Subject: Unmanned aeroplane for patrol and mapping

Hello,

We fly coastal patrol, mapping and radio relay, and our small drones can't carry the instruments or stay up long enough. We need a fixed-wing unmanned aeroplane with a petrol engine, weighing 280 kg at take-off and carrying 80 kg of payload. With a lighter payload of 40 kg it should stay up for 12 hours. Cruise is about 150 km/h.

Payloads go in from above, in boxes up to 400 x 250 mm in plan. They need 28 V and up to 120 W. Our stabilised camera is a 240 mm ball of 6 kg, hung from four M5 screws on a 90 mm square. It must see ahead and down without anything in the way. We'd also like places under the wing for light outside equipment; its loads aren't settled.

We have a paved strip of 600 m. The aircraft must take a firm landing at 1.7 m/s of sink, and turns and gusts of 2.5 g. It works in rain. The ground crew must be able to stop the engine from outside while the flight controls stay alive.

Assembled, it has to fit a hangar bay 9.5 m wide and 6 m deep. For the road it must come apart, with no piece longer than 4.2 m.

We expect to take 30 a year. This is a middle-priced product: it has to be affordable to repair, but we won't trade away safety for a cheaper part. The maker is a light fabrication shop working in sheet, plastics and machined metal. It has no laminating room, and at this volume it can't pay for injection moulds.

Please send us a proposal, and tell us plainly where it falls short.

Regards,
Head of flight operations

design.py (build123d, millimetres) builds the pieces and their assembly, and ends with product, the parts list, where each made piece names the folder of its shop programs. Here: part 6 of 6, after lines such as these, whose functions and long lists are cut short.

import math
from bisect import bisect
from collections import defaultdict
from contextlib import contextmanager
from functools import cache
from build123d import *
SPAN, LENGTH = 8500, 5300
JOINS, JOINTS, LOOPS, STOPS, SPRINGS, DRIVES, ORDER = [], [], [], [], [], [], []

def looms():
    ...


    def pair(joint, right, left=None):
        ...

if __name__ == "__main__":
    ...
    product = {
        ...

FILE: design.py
        # One rail, 28 V, 40 A: starter-generator (1.2 kW) through the regulator, and two batteries of 17 Ah, each with a 60 A fuse and its own pole of the master switch.
        # Leads: generator 3 x 16 mm2, regulator 2 x 16 mm2 (which bears both batteries' fuses), batteries 2 x 10 mm2, looms 2 x 1 mm2 with a screened pair.
        # The charger's socket feeds the rail through a 7.5 A fuse. To start, the regulator drives the generator as a motor, and only while the engine loom is live.
        # Each outlet of the board has a screw-locked plug and its own fuse; peak current / fuse:
        #   each wing loom: flap and aileron servos, 4.3 / 7.5 A          each boom loom: rudder and elevator servos, 4.3 / 7.5 A
        #   each brake servo, and the throttle servo: 0.7 / 2 A           nose loom: steering servo and taxi lamp, 2.9 / 5 A
        #   each autopilot, which also feeds both hubs: 0.4 / 2 A         data link 1.1 / 3 A, camera 2.2 / 5 A, altimeter 0.1 / 2 A, payload socket 5 / 7.5 A
        #   engine loom, on a plug of another pitch: controller (ignition, injector, pump, valve, crank sensor, level sender) and the starter's enable, 3.5 / 7.5 A
        # Each servo has its driver and absolute encoder inside. Each loom is a CAN line of its own at 500 kbit/s, terminated in its hub and in its last unit;
        # one hub serves each side, and either autopilot commands both.
        # Safety plug and stop switch lie in series with the coil of the board's relay: either cuts starter, ignition and pump and shuts the fuel valve,
        # and leaves controls and brakes alive, so that the aircraft can glide and stop. With the engine stopped, the master switch cuts every drive and unit.
        # Leads are drawn up to each unit without the unit's own plug, and hoses up to the tips of their barbs
        "cables": looms(),
        "order": ORDER,
        "show": [
            {"move": {**pair("brake", 16), **pair("aileron", 20, -20), **pair("elevator", -25), **pair("rudder", 25), "nose steering": 30, "nose strut": 40, "camera pan": 90, "camera tilt": -60}, "seconds": 1.5},
            {"move": {**pair("aileron", -20, 20), **pair("elevator", 25), **pair("rudder", -25), "nose steering": -30, "camera pan": -90, "camera tilt": 20, "propeller": 720, "throttle": 20}, "seconds": 1.5},
            {"move": {**pair("brake", 0), **pair("aileron", 0), **pair("elevator", 0), **pair("rudder", 0), **pair("flap", 30), "nose steering": 0, "nose strut": 0, "camera pan": 0, "propeller": 2160, "throttle": 80}, "seconds": 1.5},
            {"move": {"roll": 1500, **pair("elevator", -15), "camera tilt": -20, "propeller": 5760}, "seconds": 2},
        ],
        "spec": {"size": [LENGTH, SPAN, None], "grams": 150000, "volts": 28},
    }
